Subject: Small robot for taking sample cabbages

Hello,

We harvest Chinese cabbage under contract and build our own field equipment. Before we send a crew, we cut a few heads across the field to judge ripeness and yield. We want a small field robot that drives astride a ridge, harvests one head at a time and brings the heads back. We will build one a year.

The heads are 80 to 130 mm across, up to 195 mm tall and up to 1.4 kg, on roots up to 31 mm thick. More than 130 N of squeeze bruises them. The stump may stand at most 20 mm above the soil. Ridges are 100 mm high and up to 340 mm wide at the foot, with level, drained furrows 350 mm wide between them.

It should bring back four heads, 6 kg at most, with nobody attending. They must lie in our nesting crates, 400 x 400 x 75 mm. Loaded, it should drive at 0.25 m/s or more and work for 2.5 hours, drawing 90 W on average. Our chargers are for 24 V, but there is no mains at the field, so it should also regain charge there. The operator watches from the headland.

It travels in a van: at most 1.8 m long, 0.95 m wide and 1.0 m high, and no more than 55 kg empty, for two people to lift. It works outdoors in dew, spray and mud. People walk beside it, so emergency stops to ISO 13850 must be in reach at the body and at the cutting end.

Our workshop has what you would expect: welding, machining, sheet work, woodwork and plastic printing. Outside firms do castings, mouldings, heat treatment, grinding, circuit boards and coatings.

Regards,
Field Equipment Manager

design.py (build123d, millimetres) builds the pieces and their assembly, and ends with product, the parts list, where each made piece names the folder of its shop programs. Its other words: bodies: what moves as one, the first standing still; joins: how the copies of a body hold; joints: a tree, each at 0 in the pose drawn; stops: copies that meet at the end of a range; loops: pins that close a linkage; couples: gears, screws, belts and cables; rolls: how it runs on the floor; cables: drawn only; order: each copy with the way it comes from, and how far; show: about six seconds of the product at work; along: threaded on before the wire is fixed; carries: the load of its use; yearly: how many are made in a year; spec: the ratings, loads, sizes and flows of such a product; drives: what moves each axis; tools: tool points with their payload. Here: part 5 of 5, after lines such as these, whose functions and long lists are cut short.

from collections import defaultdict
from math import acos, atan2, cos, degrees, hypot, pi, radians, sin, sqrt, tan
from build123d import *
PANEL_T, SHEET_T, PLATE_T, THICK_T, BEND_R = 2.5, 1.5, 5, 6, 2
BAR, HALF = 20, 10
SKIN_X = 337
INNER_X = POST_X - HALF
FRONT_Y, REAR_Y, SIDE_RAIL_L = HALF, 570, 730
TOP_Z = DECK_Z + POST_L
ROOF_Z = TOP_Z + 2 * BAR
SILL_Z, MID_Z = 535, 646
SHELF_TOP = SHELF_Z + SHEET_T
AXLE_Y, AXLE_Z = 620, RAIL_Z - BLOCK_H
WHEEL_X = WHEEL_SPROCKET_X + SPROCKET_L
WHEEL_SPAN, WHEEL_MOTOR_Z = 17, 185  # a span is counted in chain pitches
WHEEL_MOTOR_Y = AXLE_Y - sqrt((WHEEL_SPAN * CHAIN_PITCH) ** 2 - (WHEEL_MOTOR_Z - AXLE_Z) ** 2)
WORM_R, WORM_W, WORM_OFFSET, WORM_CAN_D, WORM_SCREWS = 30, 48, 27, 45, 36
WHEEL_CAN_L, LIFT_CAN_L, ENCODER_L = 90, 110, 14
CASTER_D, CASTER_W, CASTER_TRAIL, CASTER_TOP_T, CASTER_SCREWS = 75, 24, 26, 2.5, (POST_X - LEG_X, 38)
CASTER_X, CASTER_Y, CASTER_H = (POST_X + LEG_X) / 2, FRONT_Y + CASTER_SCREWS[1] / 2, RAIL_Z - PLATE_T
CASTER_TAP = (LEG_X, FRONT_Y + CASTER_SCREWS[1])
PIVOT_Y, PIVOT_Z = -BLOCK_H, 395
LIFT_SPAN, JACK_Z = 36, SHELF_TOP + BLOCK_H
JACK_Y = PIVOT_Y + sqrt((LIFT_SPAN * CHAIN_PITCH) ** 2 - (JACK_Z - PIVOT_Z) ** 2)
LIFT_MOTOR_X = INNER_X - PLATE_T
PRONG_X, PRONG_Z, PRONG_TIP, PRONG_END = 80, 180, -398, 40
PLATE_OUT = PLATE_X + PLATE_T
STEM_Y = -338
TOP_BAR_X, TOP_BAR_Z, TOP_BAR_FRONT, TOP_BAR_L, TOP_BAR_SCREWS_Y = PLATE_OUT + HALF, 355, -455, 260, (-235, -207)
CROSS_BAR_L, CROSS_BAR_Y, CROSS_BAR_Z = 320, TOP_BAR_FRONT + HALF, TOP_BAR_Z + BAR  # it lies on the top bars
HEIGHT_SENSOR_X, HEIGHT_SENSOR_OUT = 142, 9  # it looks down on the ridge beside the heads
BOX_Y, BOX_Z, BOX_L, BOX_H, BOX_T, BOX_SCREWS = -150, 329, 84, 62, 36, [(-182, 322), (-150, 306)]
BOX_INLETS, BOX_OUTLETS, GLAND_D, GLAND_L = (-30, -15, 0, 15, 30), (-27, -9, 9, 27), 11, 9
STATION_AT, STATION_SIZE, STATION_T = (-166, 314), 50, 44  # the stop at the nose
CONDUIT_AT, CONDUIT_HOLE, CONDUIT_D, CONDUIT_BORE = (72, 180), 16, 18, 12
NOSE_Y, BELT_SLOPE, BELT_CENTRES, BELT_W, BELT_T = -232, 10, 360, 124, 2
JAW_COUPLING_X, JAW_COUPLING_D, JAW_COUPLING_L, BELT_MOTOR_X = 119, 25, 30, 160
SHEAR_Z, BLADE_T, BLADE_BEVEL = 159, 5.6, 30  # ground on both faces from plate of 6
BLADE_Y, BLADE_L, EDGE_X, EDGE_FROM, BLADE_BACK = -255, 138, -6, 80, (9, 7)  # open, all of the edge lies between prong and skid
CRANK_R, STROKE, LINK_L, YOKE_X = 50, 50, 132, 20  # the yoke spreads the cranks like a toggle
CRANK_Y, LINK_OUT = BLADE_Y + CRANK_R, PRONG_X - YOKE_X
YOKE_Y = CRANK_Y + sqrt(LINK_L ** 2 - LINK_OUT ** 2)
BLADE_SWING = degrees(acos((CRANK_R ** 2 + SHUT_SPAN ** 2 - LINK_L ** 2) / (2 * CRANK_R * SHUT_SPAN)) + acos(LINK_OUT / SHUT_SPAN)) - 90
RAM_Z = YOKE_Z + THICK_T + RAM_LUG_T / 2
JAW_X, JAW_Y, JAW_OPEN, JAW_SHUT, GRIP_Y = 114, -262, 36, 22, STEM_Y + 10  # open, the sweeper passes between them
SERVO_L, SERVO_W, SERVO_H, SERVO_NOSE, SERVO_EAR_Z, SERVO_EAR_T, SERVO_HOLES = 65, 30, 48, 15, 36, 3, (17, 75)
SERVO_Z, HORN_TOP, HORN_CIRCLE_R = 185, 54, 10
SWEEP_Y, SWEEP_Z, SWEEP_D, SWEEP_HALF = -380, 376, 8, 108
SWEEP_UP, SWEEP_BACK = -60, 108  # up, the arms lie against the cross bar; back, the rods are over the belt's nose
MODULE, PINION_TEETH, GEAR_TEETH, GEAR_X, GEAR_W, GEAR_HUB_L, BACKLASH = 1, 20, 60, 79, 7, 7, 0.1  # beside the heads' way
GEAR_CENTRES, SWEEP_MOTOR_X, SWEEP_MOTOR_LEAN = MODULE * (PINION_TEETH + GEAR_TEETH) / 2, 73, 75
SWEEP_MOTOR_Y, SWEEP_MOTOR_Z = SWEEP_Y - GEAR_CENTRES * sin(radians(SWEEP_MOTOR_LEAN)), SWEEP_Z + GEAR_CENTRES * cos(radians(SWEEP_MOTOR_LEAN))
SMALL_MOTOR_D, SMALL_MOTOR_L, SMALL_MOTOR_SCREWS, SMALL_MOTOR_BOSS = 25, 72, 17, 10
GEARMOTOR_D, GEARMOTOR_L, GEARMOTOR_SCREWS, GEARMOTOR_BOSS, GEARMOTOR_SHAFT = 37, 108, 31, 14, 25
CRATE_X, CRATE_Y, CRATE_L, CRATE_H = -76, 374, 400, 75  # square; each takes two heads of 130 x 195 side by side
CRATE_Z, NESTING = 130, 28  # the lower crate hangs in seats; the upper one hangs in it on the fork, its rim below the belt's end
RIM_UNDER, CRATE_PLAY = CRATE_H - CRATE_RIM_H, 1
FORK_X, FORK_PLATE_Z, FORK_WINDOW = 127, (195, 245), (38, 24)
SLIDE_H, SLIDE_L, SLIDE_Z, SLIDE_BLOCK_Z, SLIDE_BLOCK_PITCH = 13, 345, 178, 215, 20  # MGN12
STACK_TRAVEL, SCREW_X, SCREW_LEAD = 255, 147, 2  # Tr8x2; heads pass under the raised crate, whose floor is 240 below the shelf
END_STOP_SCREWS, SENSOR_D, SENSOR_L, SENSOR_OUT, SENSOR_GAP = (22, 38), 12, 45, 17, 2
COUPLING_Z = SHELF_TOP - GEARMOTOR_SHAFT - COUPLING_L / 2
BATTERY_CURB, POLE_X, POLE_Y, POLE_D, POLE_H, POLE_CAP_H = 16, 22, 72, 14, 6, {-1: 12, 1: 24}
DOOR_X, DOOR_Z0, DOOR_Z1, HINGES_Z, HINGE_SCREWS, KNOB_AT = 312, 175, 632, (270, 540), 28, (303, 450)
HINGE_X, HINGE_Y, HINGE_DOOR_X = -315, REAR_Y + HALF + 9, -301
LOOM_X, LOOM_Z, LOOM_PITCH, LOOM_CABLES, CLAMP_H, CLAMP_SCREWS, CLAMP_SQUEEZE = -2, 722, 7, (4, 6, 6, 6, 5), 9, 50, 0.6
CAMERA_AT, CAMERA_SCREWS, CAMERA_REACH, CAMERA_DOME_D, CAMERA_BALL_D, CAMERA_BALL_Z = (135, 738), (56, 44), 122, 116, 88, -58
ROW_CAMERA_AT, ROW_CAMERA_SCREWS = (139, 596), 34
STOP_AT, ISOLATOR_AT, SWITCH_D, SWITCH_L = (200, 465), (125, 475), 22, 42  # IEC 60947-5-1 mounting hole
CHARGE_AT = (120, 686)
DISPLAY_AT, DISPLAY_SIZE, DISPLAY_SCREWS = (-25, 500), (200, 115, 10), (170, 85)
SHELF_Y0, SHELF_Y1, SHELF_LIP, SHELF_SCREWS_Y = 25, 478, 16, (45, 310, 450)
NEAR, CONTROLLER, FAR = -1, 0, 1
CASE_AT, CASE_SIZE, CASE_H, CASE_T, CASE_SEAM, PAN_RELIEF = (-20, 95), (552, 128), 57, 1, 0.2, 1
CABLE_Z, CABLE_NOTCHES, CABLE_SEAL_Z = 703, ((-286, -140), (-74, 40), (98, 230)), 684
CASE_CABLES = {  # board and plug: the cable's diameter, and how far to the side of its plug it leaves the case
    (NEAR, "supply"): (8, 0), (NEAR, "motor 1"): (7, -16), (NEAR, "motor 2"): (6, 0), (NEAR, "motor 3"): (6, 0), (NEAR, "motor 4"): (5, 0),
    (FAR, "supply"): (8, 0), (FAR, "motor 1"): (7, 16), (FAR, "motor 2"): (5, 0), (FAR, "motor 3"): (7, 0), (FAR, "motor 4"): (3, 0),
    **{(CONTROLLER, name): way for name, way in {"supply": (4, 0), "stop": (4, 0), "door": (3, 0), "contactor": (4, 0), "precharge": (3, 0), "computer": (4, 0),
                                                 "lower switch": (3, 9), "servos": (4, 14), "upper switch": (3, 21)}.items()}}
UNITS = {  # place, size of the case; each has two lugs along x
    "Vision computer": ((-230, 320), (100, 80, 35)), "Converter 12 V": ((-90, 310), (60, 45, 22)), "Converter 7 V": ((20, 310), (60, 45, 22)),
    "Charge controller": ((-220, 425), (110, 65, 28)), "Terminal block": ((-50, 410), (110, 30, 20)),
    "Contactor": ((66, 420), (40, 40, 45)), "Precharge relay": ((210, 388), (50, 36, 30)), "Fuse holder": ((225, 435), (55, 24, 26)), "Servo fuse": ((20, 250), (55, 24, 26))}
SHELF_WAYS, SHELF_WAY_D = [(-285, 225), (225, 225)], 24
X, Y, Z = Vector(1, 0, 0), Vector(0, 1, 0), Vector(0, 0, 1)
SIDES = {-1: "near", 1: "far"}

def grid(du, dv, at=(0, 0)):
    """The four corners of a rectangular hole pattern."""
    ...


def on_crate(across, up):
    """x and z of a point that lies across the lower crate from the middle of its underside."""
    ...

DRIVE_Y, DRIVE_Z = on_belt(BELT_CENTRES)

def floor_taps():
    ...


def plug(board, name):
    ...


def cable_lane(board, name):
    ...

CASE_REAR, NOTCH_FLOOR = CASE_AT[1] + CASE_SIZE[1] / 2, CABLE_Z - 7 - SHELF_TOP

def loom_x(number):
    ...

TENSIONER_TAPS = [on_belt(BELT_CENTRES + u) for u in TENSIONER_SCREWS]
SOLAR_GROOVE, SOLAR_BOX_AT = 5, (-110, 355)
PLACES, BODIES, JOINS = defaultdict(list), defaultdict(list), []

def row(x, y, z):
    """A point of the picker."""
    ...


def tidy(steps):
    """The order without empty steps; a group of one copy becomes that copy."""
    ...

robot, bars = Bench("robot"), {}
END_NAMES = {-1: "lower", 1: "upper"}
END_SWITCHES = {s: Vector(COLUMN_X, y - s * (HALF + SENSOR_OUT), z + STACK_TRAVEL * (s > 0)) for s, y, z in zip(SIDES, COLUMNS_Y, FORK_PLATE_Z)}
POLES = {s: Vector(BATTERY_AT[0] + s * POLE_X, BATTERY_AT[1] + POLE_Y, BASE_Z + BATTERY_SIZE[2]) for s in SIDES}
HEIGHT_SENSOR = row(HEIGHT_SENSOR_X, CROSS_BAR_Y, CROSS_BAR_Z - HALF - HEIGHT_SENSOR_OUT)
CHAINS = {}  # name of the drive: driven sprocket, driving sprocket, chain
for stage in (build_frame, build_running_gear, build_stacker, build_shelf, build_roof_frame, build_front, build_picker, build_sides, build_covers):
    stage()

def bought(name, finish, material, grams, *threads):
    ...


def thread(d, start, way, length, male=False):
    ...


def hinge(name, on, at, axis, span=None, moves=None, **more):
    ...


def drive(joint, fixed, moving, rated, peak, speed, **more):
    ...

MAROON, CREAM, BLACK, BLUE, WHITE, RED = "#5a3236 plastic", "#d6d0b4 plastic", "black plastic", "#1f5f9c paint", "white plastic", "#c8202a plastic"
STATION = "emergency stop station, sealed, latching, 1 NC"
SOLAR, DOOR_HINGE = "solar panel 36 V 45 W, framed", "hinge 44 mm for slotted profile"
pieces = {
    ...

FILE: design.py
    "Display": bought("touch display 7 inch, 12 V 4 W", "#30343a plastic", "ABS", 290, *(thread(4, (u, v, 0), Z, 7) for u, v in grid(*DISPLAY_SCREWS))),
    "Stop button": bought("emergency stop button 22 mm, latching, 1 NC", RED, "PA6", 45, thread(22, (0, 0, 0), -Z, 16, male=True)),
    "Stop station": bought(STATION, "dark grey plastic", "PC", 80, *(thread(4, (y - STATION_AT[0], z - STATION_AT[1], 0), Z, 8) for y, z in BOX_SCREWS)),
    "Stop knob": bought(STATION, RED, "PA6", 10),
    "Isolator": bought("battery isolator switch 22 mm, 50 A", RED, "PA6", 60, thread(22, (0, 0, 0), -Z, 16, male=True)),
    "Switch nut": bought("panel nut M22x1", BLACK, "PA6", 2, thread(22, (0, 0, 0), Z, 5)),
    "Post leaf": bought(DOOR_HINGE, BLACK, "zinc", 25),
    "Door leaf": bought(DOOR_HINGE, BLACK, "zinc", 20),
    "Knob": bought("mushroom knob 28 mm, M5", BLACK, "PA6", 10, thread(5, (0, 0, 0), Z, 9)),
    "Crate": bought(f"nesting produce crate {CRATE_L} x {CRATE_L} x {CRATE_H}", "#5c6670 plastic", "PP", 540),
}
pieces["Floor plate"]["threads"] = [thread(d, (u, v, 0), Z, PLATE_T) for d, points in floor_taps().items() for u, v in points]
for side in SIDES.values():
    pieces[f"{side.title()} picker plate"]["threads"] = [thread(5, (u, v, 0), Z, PLATE_T) for u, v in TENSIONER_TAPS]
pieces["Caster plate"]["threads"] = [thread(5, (*CASTER_TAP, 0), Z, PLATE_T)]

PAN_AT = (CAMERA_AT[0], -PANEL_T - CAMERA_REACH, CAMERA_AT[1] + CAMERA_BALL_Z)
joints = [
    hinge("lift", "frame", (0, PIVOT_Y, PIVOT_Z), -X, [-20, 35], "picker", holds_by=["Lift motor-1", "Lift motor sleeve-1"]),
    hinge("jackshaft", "frame", (0, JACK_Y, JACK_Z), -X),
    hinge("belt", "picker", row(0, DRIVE_Y, DRIVE_Z), -X, moves="drive roller"),
    hinge("nose roller", "picker", row(0, NOSE_Y, PRONG_Z), -X),
    {"name": "cut", "type": "slide", "on": "picker", "moves": "yoke", "at": row(0, YOKE_Y, RAM_Z), "axis": -Y, "range": [0, STROKE]},
    hinge("sweeper", "picker", row(0, SWEEP_Y, SWEEP_Z), X, [SWEEP_UP, SWEEP_BACK]),
    hinge("sweeper pinion", "picker", row(0, SWEEP_MOTOR_Y, SWEEP_MOTOR_Z), X),
    {"name": "stacker", "type": "slide", "on": "frame", "moves": "fork", "at": (FORK_X, CRATE_Y, SLIDE_BLOCK_Z), "axis": Z, "range": [0, STACK_TRAVEL]},
    hinge("stacker screw", "frame", (SCREW_X, CRATE_Y, COUPLING_Z), -Z),
    hinge("camera pan", "frame", PAN_AT, Z, [-175, 175], "camera yoke"),
    hinge("camera tilt", "camera yoke", PAN_AT, X, [-20, 70], "camera ball"),
    hinge("door", "frame", (HINGE_X, HINGE_Y, HINGES_Z[0]), Z, [0, 101], holds_by=["Door catch-1", "Door strike-1"]),
]
stops = [
    {"joint": "sweeper", "at": SWEEP_UP, "between": ["Sweeper arm-1", "Cross bar-1"]},
    {"joint": "stacker", "at": 0, "between": ["Fork plate-1", "End stop-1"]},
    {"joint": "stacker", "at": STACK_TRAVEL, "between": ["Fork plate-1", "End stop-2"]},
]
couples = [
    {"follows": "jackshaft", "drive": "lift", "between": [CHAINS["Lift", -1][1], CHAINS["Lift", -1][0]], "belt": CHAINS["Lift", -1][2]},
    {"follows": "jackshaft", "drive": "lift", "between": [CHAINS["Lift", 1][1], CHAINS["Lift", 1][0]], "belt": CHAINS["Lift", 1][2]},
    {"follows": "nose roller", "drive": "belt", "between": ["Nose roller-1", "Drive roller-1"], "belt": "Belt-1"},
    {"follows": "sweeper pinion", "drive": "sweeper", "ratio": -GEAR_TEETH / PINION_TEETH, "between": ["Sweeper pinion-1", "Sweeper gear-1"]},
    {"follows": "stacker screw", "drive": "stacker", "ratio": 360 / SCREW_LEAD, "between": ["Lead screw-1", "Lead nut-1"], "unit": True},
]
drives = [
    drive("lift", "Lift motor-1", "Lift motor sleeve-1", 25, 40, 15),
    drive("belt", "Belt motor-1", "Belt motor shaft-1", 1.5, 3, 430),
    drive("cut", "Blade actuator-1", "Actuator rod-1", 1200, 1400, 12),
    drive("sweeper", "Sweeper motor-1", "Sweeper motor shaft-1", 2.7, 4.5, 60),
    drive("stacker", "Stacker motor-1", "Stacker motor shaft-1", 200, 400, 20),
    drive("camera pan", "Camera base-1", "Camera yoke-1", 0.05, 0.1, 40),
    drive("camera tilt", "Camera yoke-1", "Camera ball-1", 0.05, 0.1, 40),
]
loops = []
for n, (s, side) in enumerate(SIDES.items(), 1):
    servo = 3 - n  # the far side is built first
    joints += [
        hinge(f"{side} wheel", "frame", (s * WHEEL_X, AXLE_Y, AXLE_Z), X),
        hinge(f"{side} wheel motor", "frame", (s * SKIN_X, WHEEL_MOTOR_Y, WHEEL_MOTOR_Z), X),
        hinge(f"{side} caster fork", "frame", (s * CASTER_X, CASTER_Y, CASTER_H), Z),
        hinge(f"{side} caster wheel", f"{side} caster fork", (s * CASTER_X, CASTER_Y + CASTER_TRAIL, CASTER_D / 2), X),
        hinge(f"{side} jaw", "picker", row(s * JAW_X, JAW_Y, SERVO_Z + HORN_TOP), Z * -s, [0, JAW_OPEN + JAW_SHUT]),
        hinge(f"{side} blade", "picker", row(s * PRONG_X, BLADE_Y, SHEAR_Z), Z * -s),
        hinge(f"{side} link", "yoke", row(s * YOKE_X, YOKE_Y, SHEAR_Z), Z),
    ]
    loops.append({"between": [f"{side} link", f"{side} blade"], "at": row(s * PRONG_X, CRANK_Y, SHEAR_Z), "axis": Z})
    couples.append({"follows": f"{side} wheel motor", "drive": f"{side} wheel", "between": [CHAINS["Wheel", s][1], CHAINS["Wheel", s][0]], "belt": CHAINS["Wheel", s][2]})
    drives += [drive(f"{side} wheel", f"Wheel motor-{n}", f"Wheel motor shaft-{n}", 6, 12, 204), drive(f"{side} jaw", f"Jaw servo-{servo}", f"Servo horn-{servo}", 3, 4, 60)]  # the jaws' peak is set by the current limit


BEND = 3.5  # a cable's bend radius, in diameters


def lead(d, finish, *corners, body="frame"):
    """A cable through corner points, bent round each."""
    points = [Vector(q) for q in corners]
    ways = [(b - a).normalized() for a, b in zip(points, points[1:])]
    through = [[body, points[0], ways[0]]]
    for q, before, after in zip(points[1:], ways, ways[1:]):
        reach = BEND * d * tan(radians(before.get_angle(after)) / 2)
        through += [[body, q - before * reach, before], [body, q + after * reach, after]]
    return {"d": d, "finish": finish, "through": [*through, [body, points[-1], ways[-1]]]}


def level(point, z):
    return Vector(point.X, point.Y, z)


def jumper(d, finish, start, end, z, lane=None):
    """Between two upright terminals by way of that height: straight, or square to the frame with its cross run at y = lane."""
    corners = [] if lane is None else [(q.X, lane, z) for q in (start, end) if q.Y != lane]
    return lead(d, finish, start, level(start, z), *corners, level(end, z), end)


def terminal(unit, number):
    (x, y), (length, _, height) = UNITS[unit]
    return Vector(x + 10 * number - 5 * (length // 10), y, SHELF_TOP + height - 3)


def from_board(finish, board, name, *corners):
    """From a plug up, back through the case's cable seal, and on through these corners."""
    (d, aside), start, x = CASE_CABLES[board, name], plug(board, name), cable_lane(board, name)
    return lead(d, finish, start, level(start, CABLE_Z), *[(x, CASE_AT[1] + BAR, CABLE_Z)] * (aside != 0), (x, BEHIND_CASE, CABLE_Z), *corners)


def board_jumper(board, name, end, z, lane):
    """From a board up to that height, across at y = lane, and to an upright terminal."""
    return from_board(SHEATH, board, name, (cable_lane(board, name), lane, z), (end.X, lane, z), level(end, z), end)


def gland(along, up):
    return row(-PLATE_OUT - BOX_T / 2, BOX_Y + along, BOX_Z + up * (BOX_H / 2 + GLAND_L))


def hanging(number, finish, source, z):
    """From a plug or terminal over the case, through the loom clamp, out of the window and down the front panel, in a loose bight to the junction box."""
    d, x, inlet = LOOM_CABLES[number], LOOM_X + loom_x(number), gland(BOX_INLETS[number], 1)
    outside, low = -BEND * max(LOOM_CABLES), LOOM_Z + (d - CLAMP_SQUEEZE) / 2
    way = (x, CASE_AT[1] + BAR, z), (x, 2 * BAR, low), (x, outside, low), (x, outside / 2, SILL_Z - 20)
    if isinstance(source, Vector):
        cable = lead(d, finish, source, level(source, z), *way)
    else:
        cable = from_board(finish, *source, (cable_lane(*source), BEHIND_CASE, z), *way)
    cable["through"] += [["picker", inlet + Vector(45, 30, 42), Vector(-3, -2, 0).normalized()], ["picker", inlet, -Z]]
    return cable


def picker_lead(d, number, z, y, *corners):
    """From an outlet of the junction box back along the near plate, and across the picker."""
    start = gland(BOX_OUTLETS[number], -1)
    return lead(d, SHEATH, start, level(start, z), (start.X, y, z), *(row(*q) for q in corners), body="picker")


SHEATH, PALE, LIVE = "black rubber", "#b4aea0 rubber", "red rubber"
BEHIND_CASE, FRONT_LANE, REAR_LANE, RISER_Y = 188, 265, 352, 215

camera_feed, usb = terminal("Converter 12 V", 3), terminal("Vision computer", 3)
poles = {s: POLES[s] + Z * POLE_CAP_H[s] for s in SIDES}
under_roof = lambda at, dx=0, drop=SWITCH_L: Vector(at[0] + dx, at[1], ROOF_Z + PANEL_T - drop)
wheel_motor = lambda s: Vector(s * (SKIN_X - WORM_W / 2), WHEEL_MOTOR_Y - s * WORM_OFFSET, WHEEL_MOTOR_Z + WORM_R + 2 + WHEEL_CAN_L + ENCODER_L)
lift_motor = Vector(LIFT_MOTOR_X - WORM_W / 2, JACK_Y + WORM_R + 2 + LIFT_CAN_L + ENCODER_L, JACK_Z + WORM_OFFSET)
servo_y, servo_top, motor_end = JAW_Y + 40, SERVO_Z + SERVO_H, BELT_MOTOR_X + GEARMOTOR_L
sweeper_motor, outside_bar = (SWEEP_MOTOR_X - SMALL_MOTOR_L, SWEEP_MOTOR_Y, SWEEP_MOTOR_Z), -TOP_BAR_X - 16
charge_socket = Vector(CHARGE_AT[0], REAR_Y + HALF + PANEL_T - SWITCH_L, CHARGE_AT[1])
across = lambda dy, x: [(u, CONDUIT_AT[0] + dy, CONDUIT_AT[1]) for u in (-PLATE_OUT - BOX_T / 2, x)]  # through the conduit
station_gland, beside_bar, sensor_top = (PLATE_OUT + STATION_T / 2, STATION_AT[0], STATION_AT[1] - STATION_SIZE / 2 - GLAND_L), TOP_BAR_X + 19, HEIGHT_SENSOR.Z + SENSOR_L
door_switch = Vector(INNER_X - 16, REAR_Y - HALF, KNOB_AT[1])


def far_way(dx, dy, z):
    """A point over or under the shelf's far grommet."""
    return Vector(SHELF_WAYS[1][0] + dx, SHELF_WAYS[1][1] + dy, z)


def switch_lead(s):
    """From the controller through the shelf's far grommet, and down beside a column to an end switch."""
    name, end, high, low = f"{END_NAMES[s]} switch", Vector(FORK_X + SENSOR_GAP + SENSOR_L, END_SWITCHES[s].Y, END_SWITCHES[s].Z), 776 + 4 * s, 595 + 5 * s
    return from_board(SHEATH, CONTROLLER, name, (cable_lane(CONTROLLER, name), BEHIND_CASE, high), far_way(0, 6 * s, high), far_way(0, 6 * s, low), level(end + X * 15, low), end + X * 15, end)


def to_nose(cable, x, *corners):
    """Carries a cable on from the sill: in a bight past the lift axis, between the far outriggers, under the flap and through these corners of the picker."""
    onward = lead(cable["d"], SHEATH, (x, PIVOT_Y + 30, 380), (x, PIVOT_Y + 10, 380), (x, PIVOT_Y + 10, 300), *(row(*q) for q in corners), body="picker")
    return {**cable, "through": cable["through"] + onward["through"]}


def down_the_front(dx, dy, z, x):
    """Corners from the far grommet to the back of the sill, where a bight starts."""
    return far_way(dx, dy, z), far_way(dx, dy, 580), (x, BAR + 3, 580), (x, BAR + 3, SILL_Z - HALF), (x, 2 * BAR, SILL_Z - 3 * HALF)


# Supply rails
#   24 V battery rail, 30 A: battery > fuse on its pole > isolator > terminal block, in 4 mm2; the branches to boards and converters are 2.5 mm2.
#   Charging, 7.5 A: solar panel (36 V, 1.3 A) > charge controller, and a 4 A mains charger > socket; both > fuse holder > the isolator's inlet, so that the open isolator leaves every load dead.
#   24 V drive rail, 30 A: terminal block > contactor > terminal block > both driver boards (15 A each, 2 x 2.5 mm2) and the 7.4 V converter.
#     The precharge relay bridges the contactor with 22 ohm for 0.5 s before it closes.
#   12 V, 5 A: converter on the battery rail > controller board, vision computer, display, pan and tilt camera.
#   7.4 V, 10 A: converter on the drive rail > servo fuse, 7.5 A > junction box > both jaw servos (3.5 A stalled, limited to 2.3 A).
#   5 V and 3.3 V, 0.15 A: regulators on the controller board; 3.3 V goes by the ribbons to all encoders.
# Motors; each cable has two power cores and four for the encoder or potentiometer, which the ribbons pass on to the controller
#   Each channel has a fuse for its cores: 1, 7.5 A for 1 mm2; 2, 3 A for 0.5 mm2; 3, 5 A for 0.5 mm2; 4, 2 A for 0.25 mm2.
#   near driver board: 1 near wheel (7 A peak), 2 belt (2.5 A), 3 blade actuator (3 A), 4 sweeper (1 A); 2 to 4 by way of the junction box.
#   far driver board: 1 far wheel (7 A), 2 stacker (2.5 A), 3 lift (5 A), 4 no motor: its 3.3 V and one encoder line serve the height sensor. The worms and screws lock themselves.
#   jaw servos: pulses from the controller's servo plug, by way of the junction box.
# Stop: the button on the roof, the station at the picker's nose and the door's switch lie in series in the 12 V of both coils, and gate both boards' enable lines;
#   the controller reads the contactor's auxiliary contact.
# Sensors: the row camera by USB and the pan and tilt camera by radio to the vision computer, which has a serial line to the controller; both end switches to the controller.
# Controller plugs, JST: supply VH 2; stop XH 2; door ZH 2; end switches XH 3, wired alike; contactor XH 4; precharge PH 2; computer PH 3; servos PH 4.
# Homing: the sweeper goes up at low power until its encoder stands still. A fork that is at neither switch goes up; it comes down only after the crates are emptied.
# Interlocks: the blades close only with the robot at rest and the jaws on a head; the sweeper passes only open jaws, and only while the belt runs;
#   with the picker raised the belt runs 250 mm at most; the fork moves only with the picker level.
# The lift follows the ridge by the height sensor. Where the skid meets a clod, the chains' play lets the picker rise by 2 degrees, 14 mm at the skid.
#   If the sensor then shows a cut more than 20 mm above the soil, the blades stay open and the robot backs out of the row.
# A cable's cores end on terminals of their own, and cables are tied to the nearest bar or plate; one end and no ties are drawn
cables = [
    jumper(5, LIVE, poles[1], under_roof(ISOLATOR_AT, 5), 760, ISOLATOR_AT[1]),
    jumper(5, SHEATH, poles[-1], terminal("Terminal block", 8), 745, poles[-1].Y),
    jumper(4, LIVE, terminal("Fuse holder", 1), under_roof(ISOLATOR_AT) - Y * 6, 775),
    lead(5, SHEATH, charge_socket, charge_socket - Y * 30, level(charge_socket - Y * 30, 730), level(terminal("Fuse holder", 4), 730), terminal("Fuse holder", 4)),
    jumper(5, LIVE, under_roof(ISOLATOR_AT, -5), terminal("Terminal block", 7), 765, ISOLATOR_AT[1]),
    jumper(5, LIVE, terminal("Terminal block", 10), terminal("Contactor", 1), 722),
    jumper(5, LIVE, terminal("Contactor", 2), terminal("Terminal block", 9), 733),
    jumper(5, SHEATH, terminal("Precharge relay", 1), terminal("Contactor", 1) - Y * 10, 738),
    jumper(6, SHEATH, Vector(*SOLAR_BOX_AT, TOP_Z), terminal("Charge controller", 7), 750, SOLAR_BOX_AT[1]),
    jumper(4, LIVE, terminal("Charge controller", 9), terminal("Fuse holder", 2), 703, SHELF_Y1 - 13),
    jumper(4, SHEATH, terminal("Charge controller", 10), terminal("Terminal block", 1), 715),
    board_jumper(NEAR, "supply", terminal("Terminal block", 2), 716, REAR_LANE),
    board_jumper(FAR, "supply", terminal("Terminal block", 5), 716, REAR_LANE),
    jumper(6, SHEATH, terminal("Terminal block", 3), terminal("Converter 12 V", 5), 702),
    jumper(6, SHEATH, terminal("Terminal block", 6), terminal("Converter 7 V", 1), 702),
    jumper(6, SHEATH, terminal("Converter 7 V", 3), terminal("Servo fuse", 2), 704),
    jumper(4, SHEATH, terminal("Converter 12 V", 1), terminal("Vision computer", 9), 712),
    board_jumper(CONTROLLER, "supply", terminal("Converter 12 V", 2), 708, FRONT_LANE),
    jumper(4, SHEATH, terminal("Converter 12 V", 4), under_roof(DISPLAY_AT, 4, 0), 785, 450),
    lead(4, SHEATH, camera_feed, *((x, y, CAMERA_AT[1]) for x, y in ((camera_feed.X, camera_feed.Y), (camera_feed.X, CASE_REAR), (CAMERA_AT[0], CASE_REAR), (CAMERA_AT[0], -PANEL_T)))),
    jumper(5, SHEATH, terminal("Vision computer", 7), under_roof(DISPLAY_AT, -4, 0), 775, 460),
    board_jumper(CONTROLLER, "computer", terminal("Vision computer", 5), 728, FRONT_LANE),
    lead(4, SHEATH, *((ROW_CAMERA_AT[0], y, ROW_CAMERA_AT[1]) for y in (-PANEL_T, RISER_Y)), *((x, RISER_Y, 755) for x in (ROW_CAMERA_AT[0], usb.X)), level(usb, 755), usb),
    board_jumper(CONTROLLER, "stop", under_roof(STOP_AT, -4), 780, FRONT_LANE),
    to_nose(lead(4, SHEATH, under_roof(STOP_AT, 4), level(under_roof(STOP_AT, 4), 780), *down_the_front(5, 4, 780, 208)), 208,
            (station_gland[0], -60, 260), (*station_gland[:2], 260), station_gland),
    to_nose(from_board(SHEATH, FAR, "motor 4", *down_the_front(5, -4, CABLE_Z, 216)), 216,
            (beside_bar, -60, 250), (beside_bar, -215, 262), (beside_bar, -240, TOP_BAR_Z), (beside_bar, SWEEP_Y, TOP_BAR_Z), (HEIGHT_SENSOR_X, SWEEP_Y - BAR, sensor_top + BAR),
            (HEIGHT_SENSOR_X, CROSS_BAR_Y, sensor_top + BAR), (HEIGHT_SENSOR_X, CROSS_BAR_Y, sensor_top)),
    board_jumper(CONTROLLER, "contactor", terminal("Contactor", 3), 746, FRONT_LANE),
    board_jumper(CONTROLLER, "precharge", terminal("Precharge relay", 3), 752, FRONT_LANE + 8),
    from_board(SHEATH, CONTROLLER, "door", (cable_lane(CONTROLLER, "door"), BEHIND_CASE, 794), level(door_switch - Y * 15, 794), door_switch - Y * 15, door_switch),
    *(switch_lead(s) for s in SIDES),
    *(jumper(1, "grey rubber", plug(CONTROLLER, f"{side} ribbon"), plug(s, "ribbon"), 694) for s, side in SIDES.items()),
    *(from_board(SHEATH, s, "motor 1", (*way, CABLE_Z), (*way, 615), level(wheel_motor(s), 615), wheel_motor(s)) for s, way in zip(SIDES, SHELF_WAYS)),
    from_board(SHEATH, FAR, "motor 3", (cable_lane(FAR, "motor 3"), BEHIND_CASE, 762), level(lift_motor + Y * 30, 762), lift_motor + Y * 30, lift_motor),
    from_board(SHEATH, FAR, "motor 2", (cable_lane(FAR, "motor 2"), BEHIND_CASE, 790), (SCREW_X, CRATE_Y, 790), (SCREW_X, CRATE_Y, SHELF_TOP + GEARMOTOR_L)),
    hanging(0, SHEATH, (CONTROLLER, "servos"), 750),
    hanging(1, PALE, terminal("Servo fuse", 4), 762),
    hanging(2, SHEATH, (NEAR, "motor 2"), 764),
    hanging(3, SHEATH, (NEAR, "motor 3"), 756),
    hanging(4, PALE, (NEAR, "motor 4"), 748),
    lead(3, SHEATH, gland(BOX_OUTLETS[0], -1), level(gland(BOX_OUTLETS[0], -1), 262), row(-JAW_X, servo_y, 262), row(-JAW_X, servo_y, servo_top), body="picker"),
    picker_lead(3, 1, 236, CONDUIT_AT[0] - 3, *across(-3, JAW_X), (JAW_X, -140, 246), (JAW_X, servo_y, 246), (JAW_X, servo_y, servo_top)),
    picker_lead(5, 2, 243, 24, (-PLATE_OUT - BOX_T / 2, 24, RAM_Z), (-19, 24, RAM_Z)),
    picker_lead(5, 3, 250, CONDUIT_AT[0] + 2, *across(2, motor_end + 22), (motor_end + 22, DRIVE_Y, DRIVE_Z), (motor_end, DRIVE_Y, DRIVE_Z)),
    lead(4, SHEATH, gland(-BOX_L / 2 - GLAND_L, 0), *(row(*q) for q in (
        (-PLATE_OUT - BOX_T / 2, -240, BOX_Z), (outside_bar, -280, BOX_Z), (outside_bar, -330, TOP_BAR_Z), (outside_bar, *sweeper_motor[1:]), sweeper_motor)), body="picker"),
]

CUT_NEWTONS = 260  # at each edge, through a root 31 mm thick
CUT_LIFT = -8  # the skid rides on a ridge 100 high, and the cut lies 17 above the soil
APPROACH_LIFT = -4  # cross bar and raised sweeper pass 22 over a head 195 tall; the picker goes down to the cut as the head comes out behind them
HAND_OVER = 20  # the lift at which a head tips onto the running belt, with the sweeper behind it; the picker is level again before the belt carries it on

product = {
    "name": "Cabbage harvesting field robot",
    "yearly": 1,
    "pieces": pieces,
    "bodies": {"frame": BODIES["frame"], **BODIES},
    "joins": JOINS,
    "joints": joints,
    "stops": stops,
    "loops": loops,
    "couples": couples,
    "drives": drives,
    # the head stands on both blades, midway between them
    "tools": [{"on": "Blade-1", "at": row(0, STEM_Y, SHEAR_Z), "payload_kg": 1.4}, {"on": "Fork arm-1", "at": (CRATE_X, CRATE_Y, on_crate(0, RIM_UNDER + NESTING)[1]), "payload_kg": 6}],
    "rolls": {"along": -Y, "wheels": [[f"{side} {wheel}", f"{piece}-{n}"] for n, side in enumerate(SIDES.values(), 1) for wheel, piece in (("wheel", "Tyre"), ("caster wheel", "Caster wheel"))]},
    "cables": cables,
    "order": tidy(robot.steps),
    "show": [
        {"move": {"sweeper": SWEEP_UP, "lift": APPROACH_LIFT, "camera tilt": 30}, "seconds": 0.5},
        {"move": {"roll": 225}, "seconds": 0.6},
        {"move": {"roll": 285, "lift": CUT_LIFT}, "seconds": 0.5},
        {"move": {"roll": 330}, "seconds": 0.3},
        {"move": {"near jaw": JAW_OPEN, "far jaw": JAW_OPEN}, "seconds": 0.4},
        {"move": {"cut": STROKE}, "seconds": 0.6},
        {"move": {"lift": HAND_OVER, "sweeper": 0}, "seconds": 0.7},
        {"move": {"near jaw": 0, "far jaw": 0}, "seconds": 0.3},
        {"move": {"sweeper": SWEEP_BACK, "belt": 650}, "seconds": 0.8},
        {"move": {"lift": 0}, "seconds": 0.5},
        {"move": {"belt": 1900, "sweeper": 0, "cut": 0}, "seconds": 0.8},
        {"move": {"stacker": STACK_TRAVEL, "camera pan": 40, "roll": 530}, "seconds": 1},
    ],
    "carries": [{"on": ["Fork arm-1", "Fork arm-2"], "newtons": 60}],
    "spec": {
        "grams": 41000,
        "volts": 24, "watts": 90, "run_hours": 2.5, "use": "outdoor",
        "loads": [{"joint": "lift", "newton_metres": 25}, *({"joint": f"{side} jaw", "newton_metres": 3} for side in SIDES.values())],
        "work": [{"drive": "cut", "by": "motor", "out": f"{side} blade", "travel": round(BLADE_SWING), "newtons": round(CUT_NEWTONS * hypot(PRONG_X, BLADE_Y - STEM_Y)), "rated": 1200} for side in SIDES.values()],
    },
}
